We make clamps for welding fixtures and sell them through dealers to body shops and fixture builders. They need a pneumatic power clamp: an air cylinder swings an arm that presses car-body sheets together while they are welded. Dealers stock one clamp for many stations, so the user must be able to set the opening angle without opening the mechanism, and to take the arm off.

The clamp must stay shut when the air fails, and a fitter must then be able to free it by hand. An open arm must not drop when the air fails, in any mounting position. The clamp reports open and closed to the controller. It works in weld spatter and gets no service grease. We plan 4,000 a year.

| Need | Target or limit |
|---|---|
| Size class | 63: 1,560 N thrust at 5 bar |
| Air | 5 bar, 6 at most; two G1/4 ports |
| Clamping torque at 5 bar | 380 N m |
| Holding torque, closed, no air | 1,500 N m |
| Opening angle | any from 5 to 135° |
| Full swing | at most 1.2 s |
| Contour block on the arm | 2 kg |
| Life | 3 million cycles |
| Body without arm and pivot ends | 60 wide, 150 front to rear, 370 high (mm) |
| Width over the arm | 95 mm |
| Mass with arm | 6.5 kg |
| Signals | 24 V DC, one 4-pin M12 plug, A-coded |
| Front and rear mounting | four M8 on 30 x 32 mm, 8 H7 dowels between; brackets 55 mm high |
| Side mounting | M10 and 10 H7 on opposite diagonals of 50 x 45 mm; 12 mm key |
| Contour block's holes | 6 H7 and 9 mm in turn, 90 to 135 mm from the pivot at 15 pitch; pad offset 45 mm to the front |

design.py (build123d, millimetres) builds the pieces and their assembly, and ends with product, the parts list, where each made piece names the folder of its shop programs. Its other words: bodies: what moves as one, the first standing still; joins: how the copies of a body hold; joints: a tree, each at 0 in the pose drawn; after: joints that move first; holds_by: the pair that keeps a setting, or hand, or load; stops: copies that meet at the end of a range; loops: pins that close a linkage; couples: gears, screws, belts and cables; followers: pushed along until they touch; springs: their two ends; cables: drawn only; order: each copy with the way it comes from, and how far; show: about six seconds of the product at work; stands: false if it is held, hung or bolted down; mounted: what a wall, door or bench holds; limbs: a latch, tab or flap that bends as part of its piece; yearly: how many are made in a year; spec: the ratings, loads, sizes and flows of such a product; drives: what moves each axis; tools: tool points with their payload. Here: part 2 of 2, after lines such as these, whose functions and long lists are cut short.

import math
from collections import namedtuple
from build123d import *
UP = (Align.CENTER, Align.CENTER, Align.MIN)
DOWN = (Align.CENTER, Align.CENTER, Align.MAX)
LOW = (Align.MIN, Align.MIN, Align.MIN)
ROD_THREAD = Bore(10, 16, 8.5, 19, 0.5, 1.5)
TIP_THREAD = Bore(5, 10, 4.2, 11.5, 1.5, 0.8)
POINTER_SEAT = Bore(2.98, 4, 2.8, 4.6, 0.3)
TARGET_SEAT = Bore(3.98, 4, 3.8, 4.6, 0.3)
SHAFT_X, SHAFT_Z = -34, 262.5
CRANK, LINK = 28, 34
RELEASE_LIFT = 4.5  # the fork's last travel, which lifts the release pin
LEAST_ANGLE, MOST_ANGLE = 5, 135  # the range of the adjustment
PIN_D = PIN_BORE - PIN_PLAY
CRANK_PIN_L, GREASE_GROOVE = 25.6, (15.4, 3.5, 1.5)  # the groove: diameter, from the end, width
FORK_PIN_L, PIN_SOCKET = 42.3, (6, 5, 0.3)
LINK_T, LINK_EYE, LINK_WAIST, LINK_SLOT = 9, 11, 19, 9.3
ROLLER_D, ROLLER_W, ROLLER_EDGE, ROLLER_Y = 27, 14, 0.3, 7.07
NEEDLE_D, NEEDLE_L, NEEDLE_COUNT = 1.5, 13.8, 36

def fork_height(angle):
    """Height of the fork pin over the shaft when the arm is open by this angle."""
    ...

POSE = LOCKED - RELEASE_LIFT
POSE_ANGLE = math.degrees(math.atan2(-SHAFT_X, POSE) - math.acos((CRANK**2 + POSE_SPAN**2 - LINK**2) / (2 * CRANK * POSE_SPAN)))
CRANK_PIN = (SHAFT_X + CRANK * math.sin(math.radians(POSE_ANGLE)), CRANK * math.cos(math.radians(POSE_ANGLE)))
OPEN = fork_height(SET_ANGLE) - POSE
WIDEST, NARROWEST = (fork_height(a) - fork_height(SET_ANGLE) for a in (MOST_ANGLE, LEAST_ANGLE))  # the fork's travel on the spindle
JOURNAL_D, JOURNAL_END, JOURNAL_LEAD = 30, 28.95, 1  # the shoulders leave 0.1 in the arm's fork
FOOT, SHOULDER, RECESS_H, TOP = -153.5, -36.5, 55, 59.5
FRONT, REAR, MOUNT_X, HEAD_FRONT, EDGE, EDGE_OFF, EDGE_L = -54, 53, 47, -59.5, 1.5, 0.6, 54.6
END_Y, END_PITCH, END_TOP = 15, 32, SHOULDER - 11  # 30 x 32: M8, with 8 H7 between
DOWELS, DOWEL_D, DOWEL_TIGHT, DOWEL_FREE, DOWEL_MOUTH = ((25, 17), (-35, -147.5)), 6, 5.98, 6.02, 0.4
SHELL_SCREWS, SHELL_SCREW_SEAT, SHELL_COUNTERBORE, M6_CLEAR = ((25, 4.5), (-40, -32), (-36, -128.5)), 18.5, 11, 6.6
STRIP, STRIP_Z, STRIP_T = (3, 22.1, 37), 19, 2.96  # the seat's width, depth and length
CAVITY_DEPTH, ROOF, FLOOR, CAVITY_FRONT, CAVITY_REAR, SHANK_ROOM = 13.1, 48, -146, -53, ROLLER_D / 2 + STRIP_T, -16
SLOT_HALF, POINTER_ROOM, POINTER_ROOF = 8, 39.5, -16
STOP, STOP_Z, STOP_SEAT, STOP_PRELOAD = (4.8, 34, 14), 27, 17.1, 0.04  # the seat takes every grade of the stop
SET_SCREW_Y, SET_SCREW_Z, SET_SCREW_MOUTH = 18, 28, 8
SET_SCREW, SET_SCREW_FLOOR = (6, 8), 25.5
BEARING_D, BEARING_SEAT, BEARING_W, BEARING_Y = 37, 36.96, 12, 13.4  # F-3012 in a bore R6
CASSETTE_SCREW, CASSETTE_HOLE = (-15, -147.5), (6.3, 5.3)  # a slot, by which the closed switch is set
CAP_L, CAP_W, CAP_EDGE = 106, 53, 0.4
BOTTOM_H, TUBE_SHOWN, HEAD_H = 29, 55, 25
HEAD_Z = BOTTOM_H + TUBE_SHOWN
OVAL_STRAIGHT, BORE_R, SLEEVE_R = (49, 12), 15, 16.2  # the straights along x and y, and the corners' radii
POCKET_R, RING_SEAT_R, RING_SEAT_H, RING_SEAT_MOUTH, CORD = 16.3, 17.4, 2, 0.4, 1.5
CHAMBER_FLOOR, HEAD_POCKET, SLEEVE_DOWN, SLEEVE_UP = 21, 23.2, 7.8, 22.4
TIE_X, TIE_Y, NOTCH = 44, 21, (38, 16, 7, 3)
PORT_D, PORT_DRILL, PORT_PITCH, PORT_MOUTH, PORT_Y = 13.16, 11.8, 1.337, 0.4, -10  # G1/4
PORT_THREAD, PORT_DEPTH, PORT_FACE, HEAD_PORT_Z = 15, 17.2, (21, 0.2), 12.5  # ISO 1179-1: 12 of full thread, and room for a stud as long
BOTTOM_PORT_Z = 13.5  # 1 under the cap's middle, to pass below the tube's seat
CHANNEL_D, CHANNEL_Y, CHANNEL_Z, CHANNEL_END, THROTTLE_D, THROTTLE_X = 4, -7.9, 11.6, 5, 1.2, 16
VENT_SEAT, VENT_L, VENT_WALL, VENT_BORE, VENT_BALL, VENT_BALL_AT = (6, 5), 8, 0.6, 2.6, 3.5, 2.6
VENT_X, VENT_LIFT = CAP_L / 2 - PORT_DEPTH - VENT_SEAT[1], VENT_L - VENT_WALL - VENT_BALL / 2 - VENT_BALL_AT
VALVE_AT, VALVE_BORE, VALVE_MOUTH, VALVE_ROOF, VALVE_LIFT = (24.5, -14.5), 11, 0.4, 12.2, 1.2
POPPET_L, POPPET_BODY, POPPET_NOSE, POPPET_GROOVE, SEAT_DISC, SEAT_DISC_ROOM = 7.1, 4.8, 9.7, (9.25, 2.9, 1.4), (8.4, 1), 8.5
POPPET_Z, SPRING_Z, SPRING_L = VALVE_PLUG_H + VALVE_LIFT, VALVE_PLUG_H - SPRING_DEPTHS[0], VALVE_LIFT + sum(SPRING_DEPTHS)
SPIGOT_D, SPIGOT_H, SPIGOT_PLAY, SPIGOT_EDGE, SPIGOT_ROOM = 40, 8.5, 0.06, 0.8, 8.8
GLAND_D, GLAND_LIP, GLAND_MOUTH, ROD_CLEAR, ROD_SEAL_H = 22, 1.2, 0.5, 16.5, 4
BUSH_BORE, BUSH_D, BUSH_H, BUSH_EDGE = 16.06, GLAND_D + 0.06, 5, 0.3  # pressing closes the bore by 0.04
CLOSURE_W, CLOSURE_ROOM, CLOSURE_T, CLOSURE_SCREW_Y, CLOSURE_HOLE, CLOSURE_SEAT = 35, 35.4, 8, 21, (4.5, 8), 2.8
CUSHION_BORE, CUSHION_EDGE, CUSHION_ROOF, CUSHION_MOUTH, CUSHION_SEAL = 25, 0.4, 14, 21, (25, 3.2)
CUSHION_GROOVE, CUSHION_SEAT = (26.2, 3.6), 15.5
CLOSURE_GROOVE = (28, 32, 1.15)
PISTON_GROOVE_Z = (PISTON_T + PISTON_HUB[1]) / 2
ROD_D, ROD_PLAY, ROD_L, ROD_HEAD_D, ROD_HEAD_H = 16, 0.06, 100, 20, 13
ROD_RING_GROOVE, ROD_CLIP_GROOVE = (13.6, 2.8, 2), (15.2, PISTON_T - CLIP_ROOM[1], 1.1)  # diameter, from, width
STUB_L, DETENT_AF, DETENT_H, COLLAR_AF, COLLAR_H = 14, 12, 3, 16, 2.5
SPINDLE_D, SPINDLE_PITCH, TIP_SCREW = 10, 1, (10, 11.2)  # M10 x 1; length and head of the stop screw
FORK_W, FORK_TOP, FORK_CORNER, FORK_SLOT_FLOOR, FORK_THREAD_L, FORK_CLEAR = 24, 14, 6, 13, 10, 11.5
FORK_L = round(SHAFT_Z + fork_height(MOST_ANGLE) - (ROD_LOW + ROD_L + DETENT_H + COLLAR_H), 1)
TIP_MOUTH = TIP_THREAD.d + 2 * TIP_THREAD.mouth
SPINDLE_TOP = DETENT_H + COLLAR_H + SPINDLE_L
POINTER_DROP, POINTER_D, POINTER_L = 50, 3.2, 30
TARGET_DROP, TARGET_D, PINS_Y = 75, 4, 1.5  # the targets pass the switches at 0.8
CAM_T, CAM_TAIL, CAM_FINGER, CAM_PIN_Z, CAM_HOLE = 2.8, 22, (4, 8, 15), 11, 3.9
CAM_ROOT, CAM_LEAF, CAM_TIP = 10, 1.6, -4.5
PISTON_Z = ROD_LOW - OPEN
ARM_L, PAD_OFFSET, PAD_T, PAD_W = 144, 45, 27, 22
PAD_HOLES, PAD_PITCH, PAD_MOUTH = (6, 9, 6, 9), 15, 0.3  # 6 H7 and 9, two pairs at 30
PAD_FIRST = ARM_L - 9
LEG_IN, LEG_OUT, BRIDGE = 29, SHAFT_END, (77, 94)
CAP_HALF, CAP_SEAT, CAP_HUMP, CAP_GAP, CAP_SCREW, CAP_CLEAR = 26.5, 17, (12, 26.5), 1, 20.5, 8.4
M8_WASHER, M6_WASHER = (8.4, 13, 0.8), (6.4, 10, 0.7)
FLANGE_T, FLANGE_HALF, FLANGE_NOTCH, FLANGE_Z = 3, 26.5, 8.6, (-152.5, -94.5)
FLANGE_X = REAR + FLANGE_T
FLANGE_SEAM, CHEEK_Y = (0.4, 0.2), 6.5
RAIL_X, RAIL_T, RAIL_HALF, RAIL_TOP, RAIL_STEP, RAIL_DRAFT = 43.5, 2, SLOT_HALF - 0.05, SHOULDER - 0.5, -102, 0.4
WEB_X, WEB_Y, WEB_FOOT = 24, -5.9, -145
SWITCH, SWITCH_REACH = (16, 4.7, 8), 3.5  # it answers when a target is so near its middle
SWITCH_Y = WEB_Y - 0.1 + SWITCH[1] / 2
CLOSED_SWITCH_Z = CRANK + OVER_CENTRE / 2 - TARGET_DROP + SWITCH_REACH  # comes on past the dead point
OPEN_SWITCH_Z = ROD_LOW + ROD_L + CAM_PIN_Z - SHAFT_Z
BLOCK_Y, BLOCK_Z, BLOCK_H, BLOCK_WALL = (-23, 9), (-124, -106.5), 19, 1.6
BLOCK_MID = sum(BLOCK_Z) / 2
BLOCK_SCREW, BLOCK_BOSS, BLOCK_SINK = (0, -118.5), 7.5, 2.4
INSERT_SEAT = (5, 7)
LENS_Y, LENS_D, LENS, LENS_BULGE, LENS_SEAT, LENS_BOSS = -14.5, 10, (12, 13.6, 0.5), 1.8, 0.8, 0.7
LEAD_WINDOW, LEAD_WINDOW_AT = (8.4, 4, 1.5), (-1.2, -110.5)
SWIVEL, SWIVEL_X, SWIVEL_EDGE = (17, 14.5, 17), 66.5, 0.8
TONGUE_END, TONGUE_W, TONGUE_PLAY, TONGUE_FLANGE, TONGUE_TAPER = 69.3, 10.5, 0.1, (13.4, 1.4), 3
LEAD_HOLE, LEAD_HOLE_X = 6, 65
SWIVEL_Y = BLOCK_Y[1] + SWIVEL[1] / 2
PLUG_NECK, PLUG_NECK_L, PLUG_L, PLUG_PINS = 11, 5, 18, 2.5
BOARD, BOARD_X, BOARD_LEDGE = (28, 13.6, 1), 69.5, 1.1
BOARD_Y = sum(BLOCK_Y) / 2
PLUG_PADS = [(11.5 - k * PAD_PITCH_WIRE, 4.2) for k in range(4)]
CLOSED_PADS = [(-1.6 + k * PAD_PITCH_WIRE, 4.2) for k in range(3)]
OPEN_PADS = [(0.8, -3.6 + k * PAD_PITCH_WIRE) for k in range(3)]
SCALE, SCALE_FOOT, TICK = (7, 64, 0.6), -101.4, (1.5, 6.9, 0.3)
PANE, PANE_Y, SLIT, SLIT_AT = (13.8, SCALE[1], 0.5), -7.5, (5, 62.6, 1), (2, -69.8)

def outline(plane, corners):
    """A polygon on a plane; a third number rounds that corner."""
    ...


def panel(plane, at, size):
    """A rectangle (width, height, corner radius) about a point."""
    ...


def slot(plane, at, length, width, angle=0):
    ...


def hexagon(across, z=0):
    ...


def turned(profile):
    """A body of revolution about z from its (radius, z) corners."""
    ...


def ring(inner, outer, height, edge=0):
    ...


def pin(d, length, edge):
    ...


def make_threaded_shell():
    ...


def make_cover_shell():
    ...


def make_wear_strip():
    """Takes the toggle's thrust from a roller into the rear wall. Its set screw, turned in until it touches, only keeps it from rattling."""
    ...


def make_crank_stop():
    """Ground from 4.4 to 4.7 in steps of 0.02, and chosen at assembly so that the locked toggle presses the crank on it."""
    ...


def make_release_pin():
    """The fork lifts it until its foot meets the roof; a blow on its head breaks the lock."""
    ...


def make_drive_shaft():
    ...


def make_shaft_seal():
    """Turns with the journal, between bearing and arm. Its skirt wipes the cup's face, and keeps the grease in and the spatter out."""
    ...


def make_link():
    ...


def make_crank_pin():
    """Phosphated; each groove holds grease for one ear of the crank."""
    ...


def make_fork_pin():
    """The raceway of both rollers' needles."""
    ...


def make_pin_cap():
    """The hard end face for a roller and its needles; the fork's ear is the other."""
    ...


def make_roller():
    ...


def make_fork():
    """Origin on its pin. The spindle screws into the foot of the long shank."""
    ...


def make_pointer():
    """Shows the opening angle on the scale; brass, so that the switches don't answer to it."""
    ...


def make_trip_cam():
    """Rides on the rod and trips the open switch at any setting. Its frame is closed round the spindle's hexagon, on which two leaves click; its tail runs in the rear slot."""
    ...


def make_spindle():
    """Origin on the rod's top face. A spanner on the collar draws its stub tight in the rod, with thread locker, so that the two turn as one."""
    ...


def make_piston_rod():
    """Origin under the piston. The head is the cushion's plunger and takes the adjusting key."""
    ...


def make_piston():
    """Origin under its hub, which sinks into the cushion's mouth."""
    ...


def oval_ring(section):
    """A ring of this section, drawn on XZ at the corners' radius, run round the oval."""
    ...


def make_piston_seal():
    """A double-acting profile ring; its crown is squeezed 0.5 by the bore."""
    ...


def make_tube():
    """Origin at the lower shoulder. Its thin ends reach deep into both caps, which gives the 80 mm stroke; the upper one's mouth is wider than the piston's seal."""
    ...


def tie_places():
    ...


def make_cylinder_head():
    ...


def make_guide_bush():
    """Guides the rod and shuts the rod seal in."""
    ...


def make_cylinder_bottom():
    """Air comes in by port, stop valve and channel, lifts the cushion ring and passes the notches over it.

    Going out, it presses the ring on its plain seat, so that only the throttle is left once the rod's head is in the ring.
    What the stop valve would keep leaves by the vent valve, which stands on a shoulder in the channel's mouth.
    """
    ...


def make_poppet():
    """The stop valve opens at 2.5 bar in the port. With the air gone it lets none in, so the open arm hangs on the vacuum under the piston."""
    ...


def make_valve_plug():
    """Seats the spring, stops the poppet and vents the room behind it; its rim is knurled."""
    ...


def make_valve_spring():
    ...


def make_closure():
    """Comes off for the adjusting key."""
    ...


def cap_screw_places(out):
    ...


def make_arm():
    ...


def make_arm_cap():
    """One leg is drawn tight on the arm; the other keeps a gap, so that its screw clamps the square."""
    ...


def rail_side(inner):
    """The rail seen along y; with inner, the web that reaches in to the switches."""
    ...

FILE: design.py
def carrier_wall(side, near):
    """A wall of the rail: its side view, cut to a plan that tapers for draft."""
    with BuildPart() as wall:
        extrude(side, SLOT_HALF, both=True)
        extrude(outline(Plane.XY, [(REAR, -RAIL_HALF), (REAR, near), (WEB_X, near - 0.3), (WEB_X, 0.3 - RAIL_HALF)]), -FOOT, both=True, mode=Mode.INTERSECT)
    return wall.part


def notch_cheek():
    """Ties the rail to the flange at the far side of the notch."""
    root, step, top = RAIL_X + RAIL_T, REAR + FLANGE_T / 2, FLANGE_Z[1]
    plan = [(root, CHEEK_Y), (step, CHEEK_Y + 0.2), (step, FLANGE_NOTCH), (REAR, FLANGE_NOTCH), (REAR, RAIL_HALF), (root, RAIL_HALF - 0.08)]
    with BuildPart() as cheek:
        extrude(outline(Plane.XZ, [(root, RAIL_STEP), (step, RAIL_STEP), (step, top - 0.2), (root, top)]), FLANGE_HALF, both=True)
        extrude(outline(Plane.XY, plan), -FOOT, both=True, mode=Mode.INTERSECT)
    return cheek.part


def make_carrier():
    """Shuts the rear slot and holds both switches; the pointer shows through the slit beside the scale.

    With the fork half its over-travel past the dead point, the carrier is slid down on its screw until the red LED lights, and drawn tight.
    """
    low, high = FLANGE_Z
    face, back = Plane.YZ.offset(FLANGE_X), Plane.YZ.offset(REAR)
    notch = FLANGE_NOTCH
    with BuildPart() as carrier:
        extrude(outline(back, [(-FLANGE_HALF, low, 1.5), (FLANGE_HALF, low, 1.5), (FLANGE_HALF, high, 1.5), (notch, high), (notch, RAIL_STEP), (-notch, RAIL_STEP), (-notch, high), (-FLANGE_HALF, high, 1.5)]), FLANGE_T)
        add(carrier_wall(rail_side(False), RAIL_HALF))
        add(carrier_wall(rail_side(True), WEB_Y))
        add(notch_cheek())
        for z, way, root in ((CLOSED_SWITCH_Z + SWITCH[2] / 2, 1, RAIL_X), (OPEN_SWITCH_Z - SWITCH[2] / 2, -1, REAR)):  # a rib places each switch
            rib = outline(Plane.XZ, [(root, z), (root, z + 1.7 * way), (WEB_X, z + 1.4 * way), (WEB_X, z + 0.3 * way)])
            add(carrier_wall(rib, -1.5))
        for z, way in ((BLOCK_Z[1] + 0.1, 1), (BLOCK_Z[0] - 0.1, -1)):  # the ramped guards that hold the block
            extrude(panel(face, (-15, z + way), (18, 2, 0.3)), 11, taper=1)
            for y in (-23, -10):
                with BuildPart(mode=Mode.PRIVATE) as gusset:
                    extrude(panel(face, (y, z + 4.6 * way), (1.8, 8.8, 0.3)), 10.5, taper=1)
                    extrude(outline(Plane.XZ, [(FLANGE_X, z), (FLANGE_X + 11, z), (FLANGE_X + 11, z + 1.5 * way), (FLANGE_X, z + 9 * way)]), FLANGE_HALF, mode=Mode.INTERSECT)
                add(gusset.part)
        with BuildSketch(back):
            with Locations(BLOCK_SCREW):
                Circle(4.3)
        extrude(amount=-6, taper=1)
        with Locations(Location((FLANGE_X, *BLOCK_SCREW), (0, 90, 0))):
            Cylinder(INSERT_SEAT[0] / 2, INSERT_SEAT[1], align=DOWN, mode=Mode.SUBTRACT)
        with Locations((FLANGE_X, notch, low)):  # the seam that runs on from the notch
            Box(2 * FLANGE_SEAM[1], FLANGE_SEAM[0], BLOCK_Z[0] - low, align=UP, mode=Mode.SUBTRACT)
        extrude(slot(back, CASSETTE_SCREW, *CASSETTE_HOLE, 90), FLANGE_T, mode=Mode.SUBTRACT)
        extrude(panel(back, LEAD_WINDOW_AT, LEAD_WINDOW), FLANGE_T, mode=Mode.SUBTRACT)
        extrude(panel(Plane.YZ.offset(RAIL_X), SLIT_AT, SLIT), RAIL_T, mode=Mode.SUBTRACT)
    return carrier.part


def block_plan(inset, x=FLANGE_X):
    return panel(Plane.YZ.offset(x), (BOARD_Y, BLOCK_MID), (BLOCK_Y[1] - BLOCK_Y[0] - 2 * inset, BLOCK_Z[1] - BLOCK_Z[0] - 2 * inset, 0.6))


def block_room():
    """It opens toward the carrier and narrows to a ledge, on which the board is potted."""
    ledge = BOARD_X + BOARD[2]
    with BuildPart() as room:
        extrude(block_plan(BLOCK_WALL), ledge - FLANGE_X, taper=0.6)
        extrude(block_plan(BLOCK_WALL + BOARD_LEDGE, ledge), FLANGE_X + BLOCK_H - BLOCK_WALL - ledge)
    return room.part


def tongue_slot():
    """Takes the elbow's tongue; it opens toward the carrier, which shuts it."""
    with BuildPart() as room:
        with BuildSketch(Plane.YZ.offset(FLANGE_X)):
            with Locations((BLOCK_Y[1] - BLOCK_WALL / 2, BLOCK_MID)):
                Rectangle(BLOCK_WALL + 2, TONGUE_W + 2 * TONGUE_PLAY)
        extrude(amount=TONGUE_END + TONGUE_PLAY - FLANGE_X, taper=TONGUE_TAPER)
    return room.part


def make_block():
    top, inside = FLANGE_X + BLOCK_H, FLANGE_X + BLOCK_H - BLOCK_WALL
    with BuildPart() as block:
        extrude(block_plan(0), BLOCK_H, taper=0.6)
        fillet(block.faces().sort_by(Axis.X)[-1].edges(), 0.3)
        add(block_room(), mode=Mode.SUBTRACT)
        y, z = BLOCK_SCREW
        boss = [(y - BLOCK_BOSS / 2, BLOCK_Z[0] + 0.8), (y + BLOCK_BOSS / 2, BLOCK_Z[0] + 0.8), (y + BLOCK_BOSS / 2, z + BLOCK_BOSS / 2, 3.6), (y - BLOCK_BOSS / 2, z + BLOCK_BOSS / 2, 3.6)]
        extrude(outline(Plane.YZ.offset(inside), boss), FLANGE_X - inside, taper=0.6)
        with Locations(Location((top, *BLOCK_SCREW), (0, 90, 0))):
            add(turned([(0, 0), (4.55, 0), (2.15, -BLOCK_SINK), (2.35, -BLOCK_H), (0, -BLOCK_H)]), mode=Mode.SUBTRACT)
        extrude(panel(Plane.YZ.offset(top), (LENS_Y, BLOCK_MID), [size + 0.2 for size in LENS]), -LENS_SEAT, mode=Mode.SUBTRACT)
        with Locations(Location((top, LENS_Y, BLOCK_MID), (0, 90, 0))):
            Cylinder(LENS_D / 2, BLOCK_WALL, align=DOWN, mode=Mode.SUBTRACT)
        add(tongue_slot(), mode=Mode.SUBTRACT)
    return block.part


def make_led_window():
    """A bulged lens; x runs along the block, y up."""
    half = LENS[1] / 2
    with BuildPart() as lens:
        with BuildSketch(Plane.YZ):
            with BuildLine():
                Polyline((half, LENS_SEAT), (half, 0), (-half, 0), (-half, LENS_SEAT))
                ThreePointArc((-half, LENS_SEAT), (0, LENS_SEAT + LENS_BULGE), (half, LENS_SEAT))
            make_face()
        extrude(amount=LENS[0], both=True)
        extrude(panel(Plane.XY, (0, 0), LENS), LENS_SEAT + LENS_BULGE, mode=Mode.INTERSECT)
        Cylinder(LENS_D / 2 - 0.05, LENS_BOSS, align=DOWN)
    return lens.part


def elbow_tongue():
    """A wedge through the block's wall, with a flange behind it."""
    w, t, _ = SWIVEL
    span, flange = TONGUE_FLANGE
    root, length, behind = FLANGE_X - SWIVEL_X, TONGUE_END - FLANGE_X, -t / 2 - BLOCK_WALL - TONGUE_PLAY / 2
    with BuildPart() as tongue:
        with BuildSketch(Plane.YZ.offset(root)):
            with Locations((-(t + BLOCK_WALL) / 2, 0)):
                Rectangle(BLOCK_WALL + 2.2, TONGUE_W)
        extrude(amount=length, taper=TONGUE_TAPER)
        with Locations((-w / 2, -t / 2, 0)):
            Box(w, t, span, align=(Align.MAX, Align.MIN, Align.CENTER), mode=Mode.SUBTRACT)
        with BuildSketch(Plane.YZ.offset(root)):
            with Locations((behind - flange / 2, 0)):
                Rectangle(flange, span)
        extrude(amount=length, taper=0.6)
    return tongue.part


def make_plug_elbow():
    """Carries the M12 plug, pointing down. Its flanged tongue slides into the block's wall, and the carrier shuts it in."""
    w, t, h = SWIVEL
    with BuildPart() as elbow:
        extrude(panel(Plane.YZ.offset(-w / 2), (0, 0), (t, h, SWIVEL_EDGE)), w, taper=0.6)
        chamfer(elbow.faces().sort_by(Axis.X)[-1].edges(), SWIVEL_EDGE / 2)
        add(elbow_tongue())
        add(elbow_room(), mode=Mode.SUBTRACT)
        with Locations(Location((LEAD_HOLE_X - SWIVEL_X, 0, 0), (90, 0, 0))):
            Cylinder(LEAD_HOLE / 2, t, align=UP, mode=Mode.SUBTRACT)
    return elbow.part


def elbow_room():
    r, h = PLUG_NECK / 2 + 0.05, SWIVEL[2] / 2
    return turned([(0, -h), (r + 0.04, -h), (r - 0.14, h - 2), (0, h - 2)])


def board_outline():
    w, h = BOARD[0] / 2, BOARD[1] / 2
    u, v, r = BLOCK_SCREW[0] - BOARD_Y, BLOCK_SCREW[1] - BLOCK_MID, BLOCK_BOSS / 2 + 0.25
    return outline(Plane.XY, [(-w, -h, 0.5), (u - r, -h), (u - r, v + r, 3), (w, v + r), (w, h, 0.5), (-w, h, 0.5)])


def make_led_board():
    with BuildPart() as board:
        extrude(board_outline(), BOARD[2])
    return board.part


def make_slot_pane():
    """Keeps weld spatter out of the slit, and carries the scale."""
    with BuildPart() as pane:
        Box(*PANE, align=LOW)
    return pane.part


def scale_ticks():
    """Heights on the strip at which the pointer stands for 10 degrees of opening, and for each 15."""
    return [fork_height(a) - POINTER_DROP - SCALE_FOOT for a in (10, *range(15, MOST_ANGLE + 1, 15))]


def make_angle_scale():
    w, h, t = SCALE
    with BuildPart() as strip:
        Box(w, h, t, align=LOW)
        with Locations(*[(TICK[0], z, t) for z in scale_ticks()]):
            Box(TICK[1] - TICK[0], TICK[2], 0.3, align=(Align.MIN, Align.CENTER, Align.MAX), mode=Mode.SUBTRACT)
    return strip.part


# ---------------------------------------------------------------- Bought parts
def screw(d, length, head, key, socket):
    """A socket screw from the outline of its head; the shank points to -z."""
    tip = min(0.6, 0.12 * d)
    with BuildPart() as body:
        add(turned([(0, -length), (d / 2 - tip, -length), (d / 2, tip - length), *head, (0, head[-1][1])]))
        extrude(hexagon(key, head[-1][1]), -socket, mode=Mode.SUBTRACT)
    return body.part


def make_cap_screw(d, length):
    r, key = {5: (4.25, 4), 6: (5, 5), 8: (6.5, 6)}[d]
    return screw(d, length, [(d / 2, 0), (r, 0), (r, 0.9 * d), (0.9 * r, d)], key, 0.55 * d)


def make_closure_screw():
    return screw(4, 10, [(2, 0), (3.8, 0), (3.8, 0.33), (3.45, 0.88), (1.55, 2.2)], 2.5, 1.3)


def make_block_screw():
    return screw(4, 25, [(2, -2.48), (4.48, 0)], 2.5, 1.8)


def make_stop_screw():
    d, (length, head) = TIP_THREAD.d, TIP_SCREW
    return screw(d, length, [(d / 2, (d - head) / 2), (head / 2, 0)], 3, 2.3)


def make_set_screw():
    d, length = SET_SCREW
    return screw(d, length, [(d / 2, 0)], 3, 2.3)


def make_vent_case():
    """Origin on the shoulder that carries it. The air comes in by the seat, and leaves by two windows."""
    r, seat, room, end = VENT_SEAT[0] / 2 - 0.02, VENT_BORE / 2, VENT_SEAT[0] / 2 - VENT_WALL, VENT_L - VENT_WALL
    with BuildPart() as case:
        add(turned([(seat, 0), (r - 0.3, 0), (r, 0.3), (r, VENT_L), (0, VENT_L), (0, end), (room, end), (room, 1.5 + room - seat), (seat, 1.5)]))
        with Locations(Location((0, 0, end - 1.2), (90, 0, 0))):
            Cylinder(1.1, 2 * VENT_L, mode=Mode.SUBTRACT)
    return case.part


def make_o_ring(bore, cord):
    with BuildPart() as seal:
        Torus((bore + cord) / 2, cord / 2)
    return seal.part


def make_tube_ring():
    with BuildSketch(Plane.XZ) as section:
        with Locations(((SLEEVE_R + RING_SEAT_R) / 2, 0)):
            Circle(CORD / 2)
    return oval_ring(section.sketch.face())


def make_rod_seal():
    r, w, h = ROD_D / 2 - 0.1, (GLAND_D - ROD_D) / 2 + 0.2, ROD_SEAL_H
    lips = [(0.5, 0.55), (0.3, 1), (0.12, 1), (0, 0.82), (0.08, 0.4), (0.08, 0), (0.92, 0), (0.92, 0.4), (1, 0.82), (0.88, 1), (0.7, 1)]
    return turned([(r + u * w, v * h) for u, v in lips])


def make_cushion_seal():
    """The same either way up."""
    lip, rim, h = ROD_HEAD_D / 2 - 0.15, CUSHION_SEAL[0] / 2, CUSHION_SEAL[1]
    return turned([(lip + 0.7, 0), (rim, 0), (rim, h), (lip + 0.7, h), (lip, h / 2 + 0.3), (lip, h / 2 - 0.3)])


def needles(bore, d, count, length):
    middle = (bore + d) / 2
    with BuildPart() as crown:
        Cylinder(middle + 0.1 * d, length - d)
        Cylinder(middle - 0.1 * d, length - d, mode=Mode.SUBTRACT)
        with PolarLocations(middle, count):
            Cylinder(d / 2 - 0.003, length)
    return crown.part


def make_bearing_cup():
    r, lip, w = BEARING_D / 2, JOURNAL_D / 2 + 0.5, BEARING_W / 2
    return turned([(lip, -w), (r, -w, 0.8), (r, w, 0.8), (lip, w), (lip, w - 1), (r - 1, w - 1), (r - 1, 1 - w), (lip, 1 - w)])


def make_circlip():
    """DIN 471, 16 x 1."""
    r = ROD_CLIP_GROOVE[0] / 2
    with BuildPart() as clip:
        with BuildSketch():
            with Locations((-0.5, 0)):
                Circle(r + 1.7)
            with Locations((r + 1.6, 2.4), (r + 1.6, -2.4)):
                Circle(1.9)
                Circle(0.85, mode=Mode.SUBTRACT)
            Circle(r, mode=Mode.SUBTRACT)
            Rectangle(2 * r, 1.4, align=(Align.MIN, Align.CENTER), mode=Mode.SUBTRACT)
        extrude(amount=1)
    return clip.part


def make_insert():
    return turned([(2, -6), (2.5, -6), (2.5, 0), (2, 0)])


def make_switch():
    with BuildPart() as switch:
        Box(*SWITCH)
        chamfer(switch.edges().filter_by(Axis.Y), 0.4)
    return switch.part


def make_m12_plug():
    """IEC 61076-2-101, A-coded, four pins; origin at its shoulder, the thread points to -z."""
    with BuildPart() as plug:
        add(turned([(0, PLUG_NECK_L), (PLUG_NECK / 2, PLUG_NECK_L), (PLUG_NECK / 2, 0), (6, 0), (6, 0.5 - PLUG_L), (5.5, -PLUG_L), (4.2, -PLUG_L), (4.2, 10 - PLUG_L), (0, 10 - PLUG_L)]))
        with Locations((0, 0, 3 - PLUG_L)):
            with PolarLocations(PLUG_PINS, 4, 45):
                Cylinder(0.5, PLUG_L + PLUG_NECK_L - 2, align=UP)
            with Locations((4.1, 0)):
                Cylinder(0.6, 8, align=UP)
    return plug.part


def make_dust_cap():
    return turned([(0, 0), (8.7, 0), (8.7, 1), (7.1, 1.6), (6.9, 11), (5.96, 11), (5.96, 1.6), (0, 1.6)])


def make_port_plug():
    with BuildPart() as plug:
        r = PORT_D / 2
        add(turned([(0, -6), (r - 0.5, -6), (r, -5.5), (r, 0), (10, 0), (10, 1.6), (9, 2), (r - 0.8, 2), (r - 1.6, -4.8), (0, -4.8)]))
        extrude(slot(Plane.XY.offset(0.6), (13, 0), 10, 7), 1.2)
    return plug.part


if __name__ == "__main__":
    housing = Location((0, 0, SHAFT_Z))
    shaft = Location((SHAFT_X, 0, SHAFT_Z), (0, POSE_ANGLE, 0))
    fork = Location((0, 0, SHAFT_Z + POSE))
    rod = Location((0, 0, PISTON_Z))
    rod_top = rod * Pos(0, 0, ROD_L)
    head = Location((0, 0, HEAD_Z))
    along_y, against_y, along_x, upside_down = Rot(-90, 0, 0), Rot(90, 0, 0), Rot(0, 90, 0), Rot(180, 0, 0)
    on_rear = Plane.YZ.location
    link_tilt = math.degrees(math.atan2(POSE - CRANK_PIN[1], -CRANK_PIN[0]))
    toward_cap = Rot(0, 135, 0)
    leg = (LEG_IN + LEG_OUT) / 2
    poppet = Location((*VALVE_AT, POPPET_Z))
    vent = Pos(VENT_X, CHANNEL_Y, CHANNEL_Z) * along_x
    rear_hole = housing * Pos(MOUNT_X, -END_Y, END_TOP) * along_x
    elbow = housing * Pos(SWIVEL_X, SWIVEL_Y, BLOCK_MID)
    pane = housing * Pos(RAIL_X + RAIL_T, PANE_Y, SCALE_FOOT) * on_rear
    sides = (-1, 1)

    wear_strip, roller, pin_cap, shaft_seal, arm_cap = make_wear_strip(), make_roller(), make_pin_cap(), make_shaft_seal(), make_arm_cap()
    cup, crown, roller_needles = make_bearing_cup(), needles(JOURNAL_D, 2.5, 40, BEARING_W - 2.2), needles(PIN_D, NEEDLE_D, NEEDLE_COUNT, NEEDLE_L)
    dowel, set_screw, switch, tube_ring, port_plug = pin(DOWEL_D, 20, 0.6), make_set_screw(), make_switch(), make_tube_ring(), make_port_plug()
    shell_screw, tie_screw, arm_screw, closure_screw = make_cap_screw(6, 30), make_cap_screw(6, 120), make_cap_screw(8, 30), make_closure_screw()
    m6_washer, m8_washer = ring(*M6_WASHER), ring(*M8_WASHER)

    assembly = Compound(children=[
        housing * make_threaded_shell(),  # Threaded shell-1
        housing * make_cover_shell(),  # Cover shell-1
        *[housing * Pos(x, -11, z) * along_y * dowel for x, z in DOWELS],  # Shell dowel
        *[housing * Pos(x, SHELL_SCREW_SEAT, z) * along_y * shell_screw for x, z in SHELL_SCREWS],  # Shell screw
        *[housing * Pos(CAVITY_REAR, s * STRIP[1] / 2, STRIP_Z) * Rot(0, -90, 0) * wear_strip for s in sides],  # Wear strip
        *[housing * Pos(CAVITY_REAR + SET_SCREW[1], s * SET_SCREW_Y, SET_SCREW_Z) * along_x * set_screw for s in sides],  # Strip set screw
        housing * Pos(CAVITY_FRONT, 0, STOP_Z) * along_x * make_crank_stop(),  # Crank stop-1
        *[housing * Pos(SHAFT_X, s * (BEARING_Y + BEARING_W / 2), 0) * along_y * cup for s in sides],  # Bearing cup
        *[housing * Pos(SHAFT_X, s * (BEARING_Y + BEARING_W / 2), 0) * along_y * crown for s in sides],  # Bearing needles
        fork * Pos(0, 0, FORK_TOP) * make_release_pin(),  # Release pin-1
        shaft * make_drive_shaft(),  # Drive shaft-1
        *[shaft * Rot(-90 * s, 0, 0) * Pos(0, 0, BEARING_Y + BEARING_W) * shaft_seal for s in sides],  # Shaft seal
        shaft * Pos(0, -CRANK_PIN_L / 2, CRANK) * along_y * make_crank_pin(),  # Crank pin-1
        housing * Pos(CRANK_PIN[0], LINK_T / 2, CRANK_PIN[1]) * against_y * Rot(0, 0, link_tilt) * make_link(),  # Link-1
        fork * make_fork(),  # Fork-1
        fork * Pos(0, -FORK_PIN_L / 2, 0) * along_y * make_fork_pin(),  # Fork pin-1
        *[fork * Rot(-90 * s, 0, 0) * Pos(0, 0, FORK_PIN_L / 2) * pin_cap for s in sides],  # Pin cap
        *[fork * Pos(0, s * (ROLLER_Y + ROLLER_W / 2), 0) * along_y * roller_needles for s in sides],  # Roller needles
        *[fork * Pos(0, s * (ROLLER_Y + ROLLER_W / 2) - ROLLER_W / 2, 0) * along_y * roller for s in sides],  # Roller
        fork * Pos(FORK_W / 2 - POINTER_SEAT.depth, PINS_Y, -POINTER_DROP) * along_x * make_pointer(),  # Pointer-1
        fork * Pos(FORK_W / 2 - TARGET_SEAT.depth, PINS_Y, -TARGET_DROP) * along_x * pin(TARGET_D, 24, 0.3),  # Fork target pin-1
        rod_top * make_spindle(),  # Spindle-1
        rod_top * Pos(0, 0, SPINDLE_TOP + (TIP_SCREW[1] - TIP_MOUTH) / 2) * make_stop_screw(),  # Spindle stop screw-1
        rod_top * make_trip_cam(),  # Trip cam-1
        rod_top * Pos(CAM_TAIL - CAM_FINGER[0], PINS_Y, CAM_PIN_Z) * along_x * pin(TARGET_D, 14, 0.3),  # Cam target pin-1
        rod * make_piston_rod(),  # Piston rod-1
        rod * Pos(0, 0, ROD_RING_GROOVE[1] + ROD_RING_GROOVE[2] / 2) * make_o_ring(13.3, CORD),  # Rod O-ring-1
        rod * Pos(0, 0, ROD_CLIP_GROOVE[1] + 0.05) * make_circlip(),  # Piston circlip-1
        rod * make_piston(),  # Piston-1
        rod * Pos(0, 0, PISTON_GROOVE_Z) * make_piston_seal(),  # Piston seal-1
        head * make_cylinder_head(),  # Cylinder head-1
        head * Pos(0, 0, HEAD_H + SPIGOT_H - BUSH_H) * make_guide_bush(),  # Guide bush-1
        head * Pos(0, 0, HEAD_H + SPIGOT_H - BUSH_H) * upside_down * make_rod_seal(),  # Rod seal-1
        Pos(0, 0, BOTTOM_H) * make_tube(),  # Cylinder tube-1
        *[Pos(0, 0, z) * tube_ring for z in (BOTTOM_H - RING_SEAT_H / 2, HEAD_Z + RING_SEAT_H / 2)],  # Tube O-ring
        Pos(0, 0, 0) * make_cylinder_bottom(),  # Cylinder bottom-1
        poppet * make_poppet(),  # Valve poppet-1
        poppet * Pos(0, 0, POPPET_GROOVE[1] + POPPET_GROOVE[2] / 2) * make_o_ring(9.12, 1),  # Poppet O-ring-1
        poppet * Pos(0, 0, POPPET_L - SEAT_DISC[1] / 2) * Cylinder(SEAT_DISC[0] / 2, SEAT_DISC[1], align=UP),  # Seat disc-1
        Pos(*VALVE_AT, SPRING_Z) * make_valve_spring(),  # Valve spring-1
        Pos(*VALVE_AT, 0) * make_valve_plug(),  # Valve plug-1
        vent * make_vent_case(),  # Vent valve case-1
        vent * Pos(0, 0, VENT_BALL_AT) * Sphere(VENT_BALL / 2),  # Vent valve ball-1
        Pos(0, 0, CUSHION_SEAT) * make_cushion_seal(),  # Cushion seal-1
        Pos(0, 0, 0) * make_closure(),  # Closure-1
        Pos(0, 0, CLOSURE_T - CLOSURE_GROOVE[2] / 2) * make_o_ring(29, CORD),  # Closure O-ring-1
        *[Pos(0, s * CLOSURE_SCREW_Y, CLOSURE_SEAT) * upside_down * closure_screw for s in sides],  # Closure screw
        *[Pos(x, y, NOTCH[2]) * upside_down * m6_washer for x, y in tie_places()],  # Tie washer
        *[Pos(x, y, NOTCH[2] - M6_WASHER[2]) * upside_down * tie_screw for x, y in tie_places()],  # Tie screw

        *[Pos(CAP_L / 2 - PORT_FACE[1], PORT_Y, z) * on_rear * Rot(0, 0, a) * port_plug for z, a in ((BOTTOM_PORT_Z, 110), (HEAD_Z + HEAD_PORT_Z, -30))],  # Port plug
        shaft * make_arm(),  # Clamp arm-1
        *[shaft * Pos(0, s * leg, 0) * toward_cap * arm_cap for s in sides],  # Arm cap
        *[shaft * Pos(p) * toward_cap * m8_washer for p in cap_screw_places(CAP_SEAT)],  # Spring washer
        *[shaft * Pos(p) * toward_cap * arm_screw for p in cap_screw_places(CAP_SEAT + M8_WASHER[2])],  # Arm screw
        rear_hole * m8_washer,  # Spring washer-5
        rear_hole * Pos(0, 0, M8_WASHER[2]) * make_cap_screw(8, 10),  # Mounting screw-1
        housing * make_carrier(),  # Cassette carrier-1
        *[housing * Pos(WEB_X + SWITCH[0] / 2, SWITCH_Y, z) * switch for z in (OPEN_SWITCH_Z, CLOSED_SWITCH_Z)],  # Inductive switch
        pane * make_slot_pane(),  # Slot pane-1
        pane * Pos(0, 0, PANE[2]) * make_angle_scale(),  # Angle scale-1
        housing * Pos(FLANGE_X, *BLOCK_SCREW) * along_x * make_insert(),  # Threaded insert-1
        housing * make_block(),  # Connector block-1
        housing * Pos(BOARD_X, BOARD_Y, BLOCK_MID) * on_rear * make_led_board(),  # LED board-1
        housing * Pos(FLANGE_X + BLOCK_H - LENS_SEAT, LENS_Y, BLOCK_MID) * on_rear * make_led_window(),  # LED window-1
        housing * Pos(FLANGE_X + BLOCK_H, *BLOCK_SCREW) * along_x * make_block_screw(),  # Block screw-1
        elbow * make_plug_elbow(),  # Plug elbow-1
        elbow * Pos(0, 0, -SWIVEL[2] / 2) * make_m12_plug(),  # M12 plug-1
        elbow * Pos(0, 0, -SWIVEL[2] / 2 - PLUG_L - 1.6) * make_dust_cap(),  # Dust cap-1
        housing * Pos(FLANGE_X, *CASSETTE_SCREW) * along_x * make_cap_screw(5, 8),  # Cassette screw-1
    ])


def made(folder, material, finish, **more):
    return {"folder": folder, "material": material, "finish": finish, **more}


def bought(name, material, finish, grams, **more):
    return {"bought": name, "material": material, "finish": finish, "grams": grams, **more}


def thread(male, d, pitch, start, end):
    return {"male": male, "d": d, "pitch": pitch, "from": start, "to": end}


def copies(name, count, first=1):
    return [f"{name}-{k}" for k in range(first, count + 1)]


def put(names, way=None, travel=None, **more):
    step = {"put": [names] if isinstance(names, str) else names, **more}
    return {**step, "from": way, "travel": travel} if way else step


def wire(colour, *points):
    """A core of 0.14 mm2 in the cassette, through (x, y, z over the shaft, direction) points."""
    return {"d": 0.9, "finish": f"{colour} plastic", "through": [["frame", [x, y, SHAFT_Z + z], way] for x, y, z, way in points]}


def switch_wires(z, way, pads):
    """From a switch that lies below (way 1) or above the window in the flange, along the web, to its three pads."""
    window = LEAD_WINDOW_AT
    return [wire(colour, (35 + 1.5 * k, SWITCH_Y, z + way * SWITCH[2] / 2, [0, 0, way]), (36 + 1.5 * k, SWITCH_Y, window[1] - 7 * way, [0, 0, way]),
                 (REAR - 6, lane := window[0] + 2 * way + 1.2 * (k - 1), window[1], X), (FLANGE_X + 1, lane, window[1], X), (BOARD_X, BOARD_Y + u, BLOCK_MID + v, X))
            for k, (colour, (u, v)) in enumerate(zip(("brown", "black", "blue"), pads))]


def plug_wires():
    """From the plug's four pins through the elbow's tongue, to their pads.

    M12 A-coded, IEC 61076-2-101: the key lies between pins 1 and 2, and the pins count anticlockwise on the mating face.
    """
    pins = [(PLUG_PINS * math.cos(a), PLUG_PINS * math.sin(a)) for a in (math.radians(45 - 90 * k) for k in range(4))]
    return [wire(colour, (SWIVEL_X + x, SWIVEL_Y + y, BLOCK_MID - SWIVEL[2] / 2 + PLUG_NECK_L + 1, Z), (LEAD_HOLE_X + 0.6 * x, BLOCK_Y[1] - 1, BLOCK_MID + 0.5 + 0.4 * y, MINUS_Y),
                 (BOARD_X, BOARD_Y + u, BLOCK_MID + v, [0.8, -0.5, 0.3]))
            for colour, (x, y), (u, v) in zip(("brown", "white", "blue", "black"), pins, PLUG_PADS)]


X, Y, Z = [1, 0, 0], [0, 1, 0], [0, 0, 1]
MINUS_X, MINUS_Y, MINUS_Z = [-1, 0, 0], [0, -1, 0], [0, 0, -1]
FORK_PIN_AT = [0, 0, SHAFT_Z + POSE]
PAD_AT = [SHAFT_X - PAD_OFFSET - PAD_T, 0, SHAFT_Z + PAD_FIRST - 1.5 * PAD_PITCH]
ADJUST = [360 * travel / SPINDLE_PITCH for travel in (WIDEST, NARROWEST)]
OPENING, CLOSING = {"stop valve": 0, "vent valve": VENT_LIFT}, {"stop valve": VALVE_LIFT, "vent valve": 0}
ALUMINIUM, BRASS, BEARING_STEEL, CASE_STEEL = "aluminium 6061-T6", "brass C360", "bearing steel 100Cr6", "case-hardening steel 16MnCr5"
SHELL_ALLOY = "aluminium 7075-T6"  # at the holding torque each shell carries 27 kN from strip to bearing
VENT_VALVE = "cartridge check valve 6 x 8, brass with NBR ball, opens at 0.02 bar, 10 bar"
NEEDLE_BEARING = "drawn cup needle bearing F-3012, full complement, 30 x 37 x 12"

product = {
    "name": "Pneumatic toggle power clamp, size 63",
    "yearly": 4000,
    "pieces": {
        "Threaded shell": made("threaded_shell", SHELL_ALLOY, "aluminium"),
        "Cover shell": made("cover_shell", SHELL_ALLOY, "aluminium"),
        "Wear strip": made("wear_strip", "tool steel O1", "steel"),
        "Crank stop": made("crank_stop", "tool steel O1", "steel"),
        "Release pin": made("release_pin", "alloy steel 42CrMo4", "blackened steel"),
        "Drive shaft": made("drive_shaft", CASE_STEEL, "steel"),  # at the holding torque the squares' core bears 510 MPa under the case, and yields at 590
        "Shaft seal": made("shaft_seal", "rubber NBR", "black rubber"),
        "Crank pin": made("crank_pin", BEARING_STEEL, "blackened steel"),
        "Link": made("link", CASE_STEEL, "steel"),
        "Fork": made("fork", "steel C45", "steel", threads=[thread(False, SPINDLE_D, SPINDLE_PITCH, [0, 0, -FORK_L], [0, 0, FORK_THREAD_L - FORK_L])]),
        "Fork pin": made("fork_pin", BEARING_STEEL, "steel"),
        "Pin cap": made("pin_cap", BEARING_STEEL, "steel"),
        "Roller": made("roller", CASE_STEEL, "steel"),
        "Pointer": made("pointer", BRASS, "brass"),
        "Spindle": made("spindle", "steel C45", "steel", threads=[thread(True, ROD_THREAD.d, ROD_THREAD.pitch, [0, 0, -STUB_L], [0, 0, -3]),
                                                                 thread(True, SPINDLE_D, SPINDLE_PITCH, [0, 0, DETENT_H + COLLAR_H + 2], [0, 0, SPINDLE_TOP]),
                                                                 thread(False, TIP_THREAD.d, TIP_THREAD.pitch, [0, 0, SPINDLE_TOP], [0, 0, SPINDLE_TOP - TIP_THREAD.depth])]),
        "Trip cam": made("trip_cam", "acetal (POM)", "black plastic"),
        "Piston rod": made("piston_rod", "steel C45", "chrome", threads=[thread(False, ROD_THREAD.d, ROD_THREAD.pitch, [0, 0, ROD_L], [0, 0, ROD_L - ROD_THREAD.depth])]),
        "Piston": made("piston", ALUMINIUM, "aluminium"),
        "Piston seal": made("piston_seal", "rubber NBR", "black rubber"),
        "Cylinder head": made("cylinder_head", ALUMINIUM, "aluminium"),
        "Guide bush": made("guide_bush", "phosphor bronze", "bronze"),
        "Cylinder tube": made("cylinder_tube", "aluminium 6063-T6", "anodised aluminium"),
        "Cylinder bottom": made("cylinder_bottom", ALUMINIUM, "aluminium"),
        "Closure": made("closure", ALUMINIUM, "aluminium"),
        "Valve poppet": made("valve_poppet", BRASS, "brass"),
        "Valve plug": made("valve_plug", BRASS, "brass"),
        "Valve spring": made("valve_spring", "stainless steel 304", "stainless steel"),
        "Clamp arm": made("clamp_arm", "alloy steel 42CrMo4", "blackened steel"),
        "Arm cap": made("arm_cap", "steel C45", "blackened steel"),
        "Cassette carrier": made("cassette_carrier", "PBT-GF30", "black plastic"),
        "Connector block": made("connector_block", "PBT-GF30", "black plastic"),
        "Plug elbow": made("plug_elbow", "PBT-GF30", "black plastic"),
        "LED window": made("led_window", "PC", "#2b2430 clear"),
        "LED board": made("led_board", "FR4", "green"),
        "Slot pane": made("slot_pane", "PC", "clear"),
        "Angle scale": made("angle_scale", "aluminium 5052-H32", "aluminium"),
        "Bearing cup": bought(NEEDLE_BEARING, "case-hardened sheet steel", "bright steel", 13),
        "Bearing needles": bought(NEEDLE_BEARING, "bearing steel 100Cr6", "bright steel", 15),
        "Roller needles": bought("full-complement needle roller set 16 x 19 x 14, 36 needles 1.5 x 13.8", "bearing steel 100Cr6", "bright steel", 6.9),
        "Shell dowel": {"bought": "ISO2338 6x20"},
        "Fork target pin": {"bought": "ISO2338 4x24"},
        "Cam target pin": bought("half-length grooved pin ISO 8741 4 x 14", "mild steel", "zinc steel", 1.4),
        # Screws without a safety washer, and the spindle's stub, take thread locker.
        "Shell screw": {"bought": "ISO4762 M6x30", "finish": "blackened steel"},
        "Strip set screw": {"bought": "ISO4026 M6x8", "finish": "blackened steel"},
        "Spindle stop screw": {"bought": "ISO10642 M5x10", "finish": "blackened steel"},
        "Tie screw": {"bought": "ISO4762 M6x120", "finish": "zinc steel"},
        "Arm screw": {"bought": "ISO4762 M8x30", "finish": "blackened steel"},  # class 12.9, 41 N m
        "Mounting screw": {"bought": "ISO4762 M8x10", "finish": "blackened steel"},
        "Cassette screw": {"bought": "ISO4762 M5x8", "finish": "blackened steel"},
        "Closure screw": {"bought": "ISO7380 M4x10", "finish": "zinc steel"},
        "Block screw": {"bought": "ISO10642 M4x25", "finish": "zinc steel"},
        "Threaded insert": {"bought": "INSERT M4x6"},
        "Tie washer": bought("serrated conical safety washer S6, 6.4 x 10 x 0.7", "spring steel", "zinc steel", 0.25),
        "Spring washer": bought("serrated conical safety washer S8, 8.4 x 13 x 0.8", "spring steel", "blackened steel", 0.5),
        "Piston circlip": bought("shaft circlip DIN 471 16 x 1", "spring steel", "blackened steel", 0.7),
        "Rod seal": bought("pneumatic rod seal 16 x 22 x 4, polyurethane u-cup, 12 bar", "polyurethane 90 shore a", "blue", 0.7),
        "Rod O-ring": bought("O-ring 13 x 1.5 NBR", "rubber NBR", "black rubber", 0.1),
        "Tube O-ring": bought("O-ring 70 x 1.5 NBR", "rubber NBR", "black rubber", 0.5),
        "Closure O-ring": bought("O-ring 29 x 1.5 NBR", "rubber NBR", "black rubber", 0.2),
        "Poppet O-ring": bought("O-ring 9 x 1 NBR", "rubber NBR", "black rubber", 0.03),
        "Seat disc": bought("valve seat disc 8.4 x 1 NBR", "rubber NBR", "black rubber", 0.07),
        "Vent valve case": bought(VENT_VALVE, "brass", "brass", 0.8),
        "Vent valve ball": bought(VENT_VALVE, "rubber NBR", "black rubber", 0.03),
        "Cushion seal": bought("pneumatic cushion seal 20 x 25 x 3.2, floating symmetrical lip ring, NBR", "rubber NBR", "black rubber", 0.5),
        "Inductive switch": bought("inductive proximity switch 16 x 8 x 4.7, PNP normally open, 10 to 30 V, 100 mA, range 2 mm, short-circuit proof", "PBT-GF30", "black plastic", 2),
        "M12 plug": bought("M12 built-in sensor plug for potting, A-coded, 4 pins, 30 V, 4 A", "pa66 with gold-plated pins", "black plastic", 4),
        "Dust cap": bought("protective cap for M12 plugs", "LDPE", "#e4e6e2 plastic", 0.6),
        "Port plug": bought("protective plug G1/4 with pull tab", "LDPE", "#eeeeea plastic", 0.8, threads=[thread(True, PORT_D, PORT_PITCH, [0, 0, 0], [0, 0, -6])]),
    },
    "bodies": {
        "frame": ["Threaded shell-1"],
        "piston": ["Piston-1", "Piston seal-1", "Trip cam-1", "Cam target pin-1"],  # the rod carries the cam, which like the piston can't turn
        "rod": ["Piston rod-1", "Spindle-1", "Spindle stop screw-1", "Rod O-ring-1", "Piston circlip-1"],
        "fork": ["Fork-1", "Pointer-1", "Fork target pin-1"],
        "near roller": ["Roller-1", "Roller needles-1"],
        "far roller": ["Roller-2", "Roller needles-2"],
        "link": ["Link-1", "Crank pin-1", "Fork pin-1", *copies("Pin cap", 2)],
        "arm": ["Drive shaft-1", *copies("Shaft seal", 2), "Clamp arm-1", *copies("Arm cap", 2), *copies("Arm screw", 4), *copies("Spring washer", 4), *copies("Bearing needles", 2)],
        "release pin": ["Release pin-1"],
        "poppet": ["Valve poppet-1", "Poppet O-ring-1", "Seat disc-1"],
        "vent ball": ["Vent valve ball-1"],
    },
    "joins": [
        ["Bearing cup-1", "Threaded shell-1", "press"], ["Bearing cup-2", "Cover shell-1", "press"],
        *[[dowel, "Threaded shell-1", "press"] for dowel in copies("Shell dowel", 2)],
        ["Crank pin-1", "Link-1", "press"], ["Fork pin-1", "Link-1", "press"], *[[cap, "Fork pin-1", "glue"] for cap in copies("Pin cap", 2)],
        *[[seal, "Drive shaft-1", "press"] for seal in copies("Shaft seal", 2)], ["Pointer-1", "Fork-1", "press"], ["Fork target pin-1", "Fork-1", "press"],
        ["Cam target pin-1", "Trip cam-1", "press"], ["Guide bush-1", "Cylinder head-1", "press"],
        ["Valve plug-1", "Cylinder bottom-1", "press"], ["Seat disc-1", "Valve poppet-1", "glue"],
        ["Vent valve case-1", "Cylinder bottom-1", "glue"],  # retaining compound seals it; the port's pressure holds it on its shoulder
        *[[switch, "Cassette carrier-1", "glue"] for switch in copies("Inductive switch", 2)],
        ["Slot pane-1", "Cassette carrier-1", "glue"], ["Angle scale-1", "Slot pane-1", "glue"],
        ["Threaded insert-1", "Cassette carrier-1", "press"],  # knurled, and melted in
        ["LED board-1", "Connector block-1", "glue"], ["M12 plug-1", "Plug elbow-1", "glue"],  # both are potted with their leads
        ["LED window-1", "Connector block-1", "glue"], ["Plug elbow-1", "Connector block-1", "glue"],  # the elbow's glue only seals
        ["Dust cap-1", "M12 plug-1", "press"],  # only pushed on by hand, for shipping
    ],
    # Stroke and swing have their whole range at the widest setting; as set, the fork locks at RELEASE_LIFT and the arm opens to SET_ANGLE.
    "joints": [
        {"name": "stroke", "type": "slide", "on": "frame", "moves": "piston", "at": [0, 0, PISTON_Z], "axis": Z, "range": [OPEN, RELEASE_LIFT - WIDEST], "after": {"adjust": ADJUST[0]}},
        {"name": "adjust", "type": "hinge", "on": "piston", "moves": "rod", "at": [0, 0, PISTON_Z], "axis": MINUS_Z, "range": ADJUST,
         "after": {"stroke": OPEN}, "holds_by": ["Rod O-ring-1", "Piston-1"]},  # the fine thread locks itself, and the cam's leaves click every sixth of a turn
        {"name": "setting", "type": "slide", "on": "piston", "moves": "fork", "at": FORK_PIN_AT, "axis": Z},
        {"name": "link", "type": "hinge", "on": "fork", "moves": "link", "at": FORK_PIN_AT, "axis": Y},
        {"name": "near roller", "type": "hinge", "on": "link", "moves": "near roller", "at": [0, -ROLLER_Y - ROLLER_W / 2, SHAFT_Z + POSE], "axis": Y},
        {"name": "far roller", "type": "hinge", "on": "link", "moves": "far roller", "at": [0, ROLLER_Y + ROLLER_W / 2, SHAFT_Z + POSE], "axis": Y},
        {"name": "swing", "type": "hinge", "on": "frame", "moves": "arm", "at": [SHAFT_X, 0, SHAFT_Z], "axis": Y, "range": [-POSE_ANGLE, MOST_ANGLE - POSE_ANGLE],
         "after": {"adjust": ADJUST[0]}},
        {"name": "release", "type": "slide", "on": "frame", "moves": "release pin", "at": [0, 0, SHAFT_Z + TOP], "axis": Z, "range": [0, RELEASE_LIFT]},
        {"name": "stop valve", "type": "slide", "on": "frame", "moves": "poppet", "at": [*VALVE_AT, POPPET_Z], "axis": MINUS_Z, "range": [0, VALVE_LIFT], "holds_by": "load"},
        {"name": "vent valve", "type": "slide", "on": "frame", "moves": "vent ball", "at": [VENT_X + VENT_BALL_AT, CHANNEL_Y, CHANNEL_Z], "axis": X, "range": [0, VENT_LIFT], "holds_by": "load"},
    ],
    "springs": [{"copy": "Valve spring-1", "from": ["frame", [*VALVE_AT, SPRING_Z]], "to": ["poppet", [*VALVE_AT, SPRING_Z + SPRING_L]]}],
    "loops": [{"between": ["link", "arm"], "at": [CRANK_PIN[0], 0, SHAFT_Z + CRANK_PIN[1]], "axis": Y}],
    "couples": [{"follows": "setting", "drive": "adjust", "ratio": SPINDLE_PITCH / 360, "between": ["Fork-1", "Spindle-1"]}],
    "limbs": [{"name": name, "of": "Trip cam-1", "box": [[CAM_TIP - 1, min(s * 5, s * 8.5), -1], [CAM_ROOT - 1, max(s * 5, s * 8.5), CAM_T + 1]],
               "at": [CAM_ROOT - 1, s * (DETENT_AF + CAM_LEAF) / 2, PISTON_Z + ROD_L], "axis": [0, 0, -s], "range": [0, 6.5]} for name, s in (("near detent", -1), ("far detent", 1))],
    "followers": [{"joint": "release", "between": ["Release pin-1", "Fork-1"], "toward": -1},
                  *[{"joint": name, "between": [name, "Spindle-1"], "toward": -1} for name in ("near detent", "far detent")]],
    "stops": [{"joint": "stroke", "at": OPEN, "between": ["Piston-1", "Cylinder bottom-1"]},
              {"joint": "setting", "at": WIDEST, "between": ["Spindle-1", "Fork-1"]}, {"joint": "setting", "at": NARROWEST, "between": ["Spindle stop screw-1", "Fork-1"]},
              {"joint": "swing", "at": -POSE_ANGLE, "between": ["Drive shaft-1", "Crank stop-1"]},
              {"joint": "release", "at": RELEASE_LIFT, "between": ["Release pin-1", "Threaded shell-1"]},
              {"joint": "stop valve", "at": VALVE_LIFT, "between": ["Valve poppet-1", "Valve plug-1"]}],
    # The toggle turns 1560 N into 44 N m in mid swing, and into 380 N m in the last half degree. Locked, it must hold 1500 N m with 54 kN in the link,
    # 27 kN on each roller, whose needles' static rating is 29 kN; but their contact, an estimated 5100 MPa, is still over the usual 4000. Needles, pins, bearings, track and spindle are packed for life with lithium grease with MoS2.
    "drives": [{"joint": "stroke", "by": ["Cylinder tube-1", "Piston-1"], "rated": 1560, "peak": 1870, "speed": 80}],
    "tools": [{"on": "Clamp arm-1", "at": PAD_AT, "payload_kg": 2}],  # an estimate for the contour block
    # Supply: 24 V DC (10 to 30 V), 32 mA, from the fixture's controller at pins 1 and 3 of the M12 plug.
    # The plug's lead ends on the LED board, which guards the supply against reversal and surges and hands it on to both switches.
    # Open switch (the lower): three-core lead, PNP output to pin 4, yellow LED. Closed switch: likewise, pin 2, red LED.
    # Air: 5 bar (6 at most) from the fixture's 5/2 valve and throttles; the lower port closes, through the stop valve, and the upper opens.
    # The stop circuit is the fixture's: when it dumps the air, both chambers vent, the lower through the vent valve.
    "cables": [*switch_wires(OPEN_SWITCH_Z, 1, OPEN_PADS), *switch_wires(CLOSED_SWITCH_Z, -1, CLOSED_PADS), *plug_wires()],
    "order": [
        {"group": "gland", "steps": [put("Cylinder head-1"), put("Rod seal-1", Z, 15), put("Guide bush-1", Z, 15)]},
        {"group": "cam", "steps": [put("Trip cam-1"), put("Cam target pin-1", X, 15)]},
        {"group": "spindle", "steps": [put("Spindle-1"), put("@cam", MINUS_Z, 35)]},
        *[{"group": f"roller {k}", "steps": [put(f"Roller-{k}"), put(f"Roller needles-{k}", Y, 15)]} for k in (1, 2)],
        {"group": "shank", "steps": [put("Fork-1"), put(["Pointer-1", "Fork target pin-1"], X, 10)]},
        {"group": "crank", "steps": [put("Drive shaft-1"), put("Link-1", Z, 30), put("Crank pin-1", Y, 30)]},
        {"group": "drive", "steps": [
            put("Piston rod-1"), put("Rod O-ring-1", in_place="opened"), put("Piston-1", Z, 110), put("Piston circlip-1", in_place="opened"), put("Piston seal-1", in_place="opened"),
            put("@gland", Z, 110), put("@spindle", Z, 20), put("@shank", Z, 80), put("Spindle stop screw-1", Z, 50), put("@crank", Z, 90), put("Fork pin-1", Y, 50),
            put("@roller 1", MINUS_Y, 15), put("@roller 2", Y, 15), put("Pin cap-1", MINUS_Y, 10), put("Pin cap-2", Y, 10)]},
        {"group": "cover", "steps": [put("Cover shell-1"), put(["Bearing cup-2", "Bearing needles-2"], MINUS_Y, 30), put("Wear strip-2", MINUS_Y, 30), put("Strip set screw-2", X, 15)]},
        {"group": "poppet", "steps": [put("Valve poppet-1"), put("Poppet O-ring-1", in_place="opened"), put("Seat disc-1", Z, 5)]},
        {"group": "bottom", "steps": [put("Cylinder bottom-1"), put(["Vent valve case-1", "Vent valve ball-1"], X, 25), put("@poppet", MINUS_Z, 15), put("Valve spring-1", MINUS_Z, 10), put("Valve plug-1", MINUS_Z, 5),
                                      put("Cushion seal-1", in_place="opened")]},
        {"group": "tube", "steps": [put("Cylinder tube-1"), put(copies("Tube O-ring", 2), in_place="opened")]},
        {"group": "closure", "steps": [put("Closure-1"), put("Closure O-ring-1", Z, 10)]},
        {"group": "elbow", "steps": [put("Plug elbow-1"), put("M12 plug-1", MINUS_Z, 10)]},
        {"group": "block", "steps": [put("Connector block-1"), put("LED window-1", X, 5), put("LED board-1", MINUS_X, 20), put("@elbow", MINUS_X, 20)]},
        {"group": "cassette", "steps": [put("Cassette carrier-1"), put("Threaded insert-1", X, 10), put(copies("Inductive switch", 2), MINUS_X, 20), put("Slot pane-1", X, 15),
                                        put("Angle scale-1", X, 15), put("@block", X, 15), put("Block screw-1", X, 30)]},
        put("Threaded shell-1"), put(["Bearing cup-1", "Bearing needles-1"], Y, 30), put([*copies("Shell dowel", 2), "Wear strip-1", "Crank stop-1"], Y, 30), put("Strip set screw-1", X, 15),
        put("@drive", Y, 50), put("Release pin-1", Y, 30), put("@cover", Y, 50), put(copies("Shell screw", 3), Y, 40),
        put("@tube", MINUS_Z, 50), put("@bottom", MINUS_Z, 20),
        put(copies("Tie washer", 4), MINUS_Z, 10), put(copies("Tie screw", 4), MINUS_Z, 130),
        put("@closure", MINUS_Z, 15), put(copies("Closure screw", 2), MINUS_Z, 15),
        put("@cassette", X, 35), put("Cassette screw-1", X, 15), put("Shaft seal-1", MINUS_Y, 20), put("Shaft seal-2", Y, 20),
        put("Clamp arm-1", [-1, 0, 1], 70), put(copies("Arm cap", 2), [1, 0, -1], 30), put(copies("Spring washer", 4), [1, 0, -1], 12), put(copies("Arm screw", 4), [1, 0, -1], 35),
        put("Spring washer-5", X, 10), put("Mounting screw-1", X, 20), put(copies("Port plug", 2), X, 10), put("Dust cap-1", MINUS_Z, 12),
    ],
    "show": [{"move": OPENING, "seconds": 0.1}, {"move": {"stroke": OPEN}, "seconds": 1.3}, {"move": CLOSING, "seconds": 0.1}, {"move": {"stroke": RELEASE_LIFT}, "seconds": 1.3},
             {"light": True, "seconds": 0.5}, {"move": OPENING, "seconds": 0.1}, {"move": {"stroke": OPEN}, "seconds": 1.2}, {"move": CLOSING, "seconds": 0.1},
             {"move": {"stroke": 0}, "seconds": 1.2}, {"move": {"stop valve": 0}, "seconds": 0.1}],
    "stands": False,
    "mounted": ["Threaded shell-1"],
    "spec": {
        "grams": 5600,  # 4.3 kg for the clamp, and an estimated 1.3 kg for arm and caps
        "volts": 24,
        "flows": [{"of": "air", "bar": 6, "in": [CAP_L / 2 - 7.5, PORT_Y, BOTTOM_PORT_Z], "out": [20, 0, BOTTOM_H], "open": {"stop valve": VALVE_LIFT}, "shut": {"stop valve": 0}, "bore": 2},
                  {"of": "air", "bar": 6, "in": [20, 0, BOTTOM_H], "out": [CAP_L / 2 - 7.5, PORT_Y, BOTTOM_PORT_Z], "open": {"vent valve": VENT_LIFT}, "shut": {"vent valve": 0}, "bore": 2},
                  {"of": "air", "bar": 6, "in": [CAP_L / 2 - 8, PORT_Y, HEAD_Z + HEAD_PORT_Z], "out": [20, 0, HEAD_Z + HEAD_POCKET - 5], "bore": 2}],
        "loads": [{"joint": "swing", "newton_metres": 1500}, {"in": "Cylinder tube-1", "bar": 6}],  # the holding torque of the locked arm
        "mates": [["Cylinder head-1", "G1/4"], ["Cylinder bottom-1", "G1/4"]],
    },
}
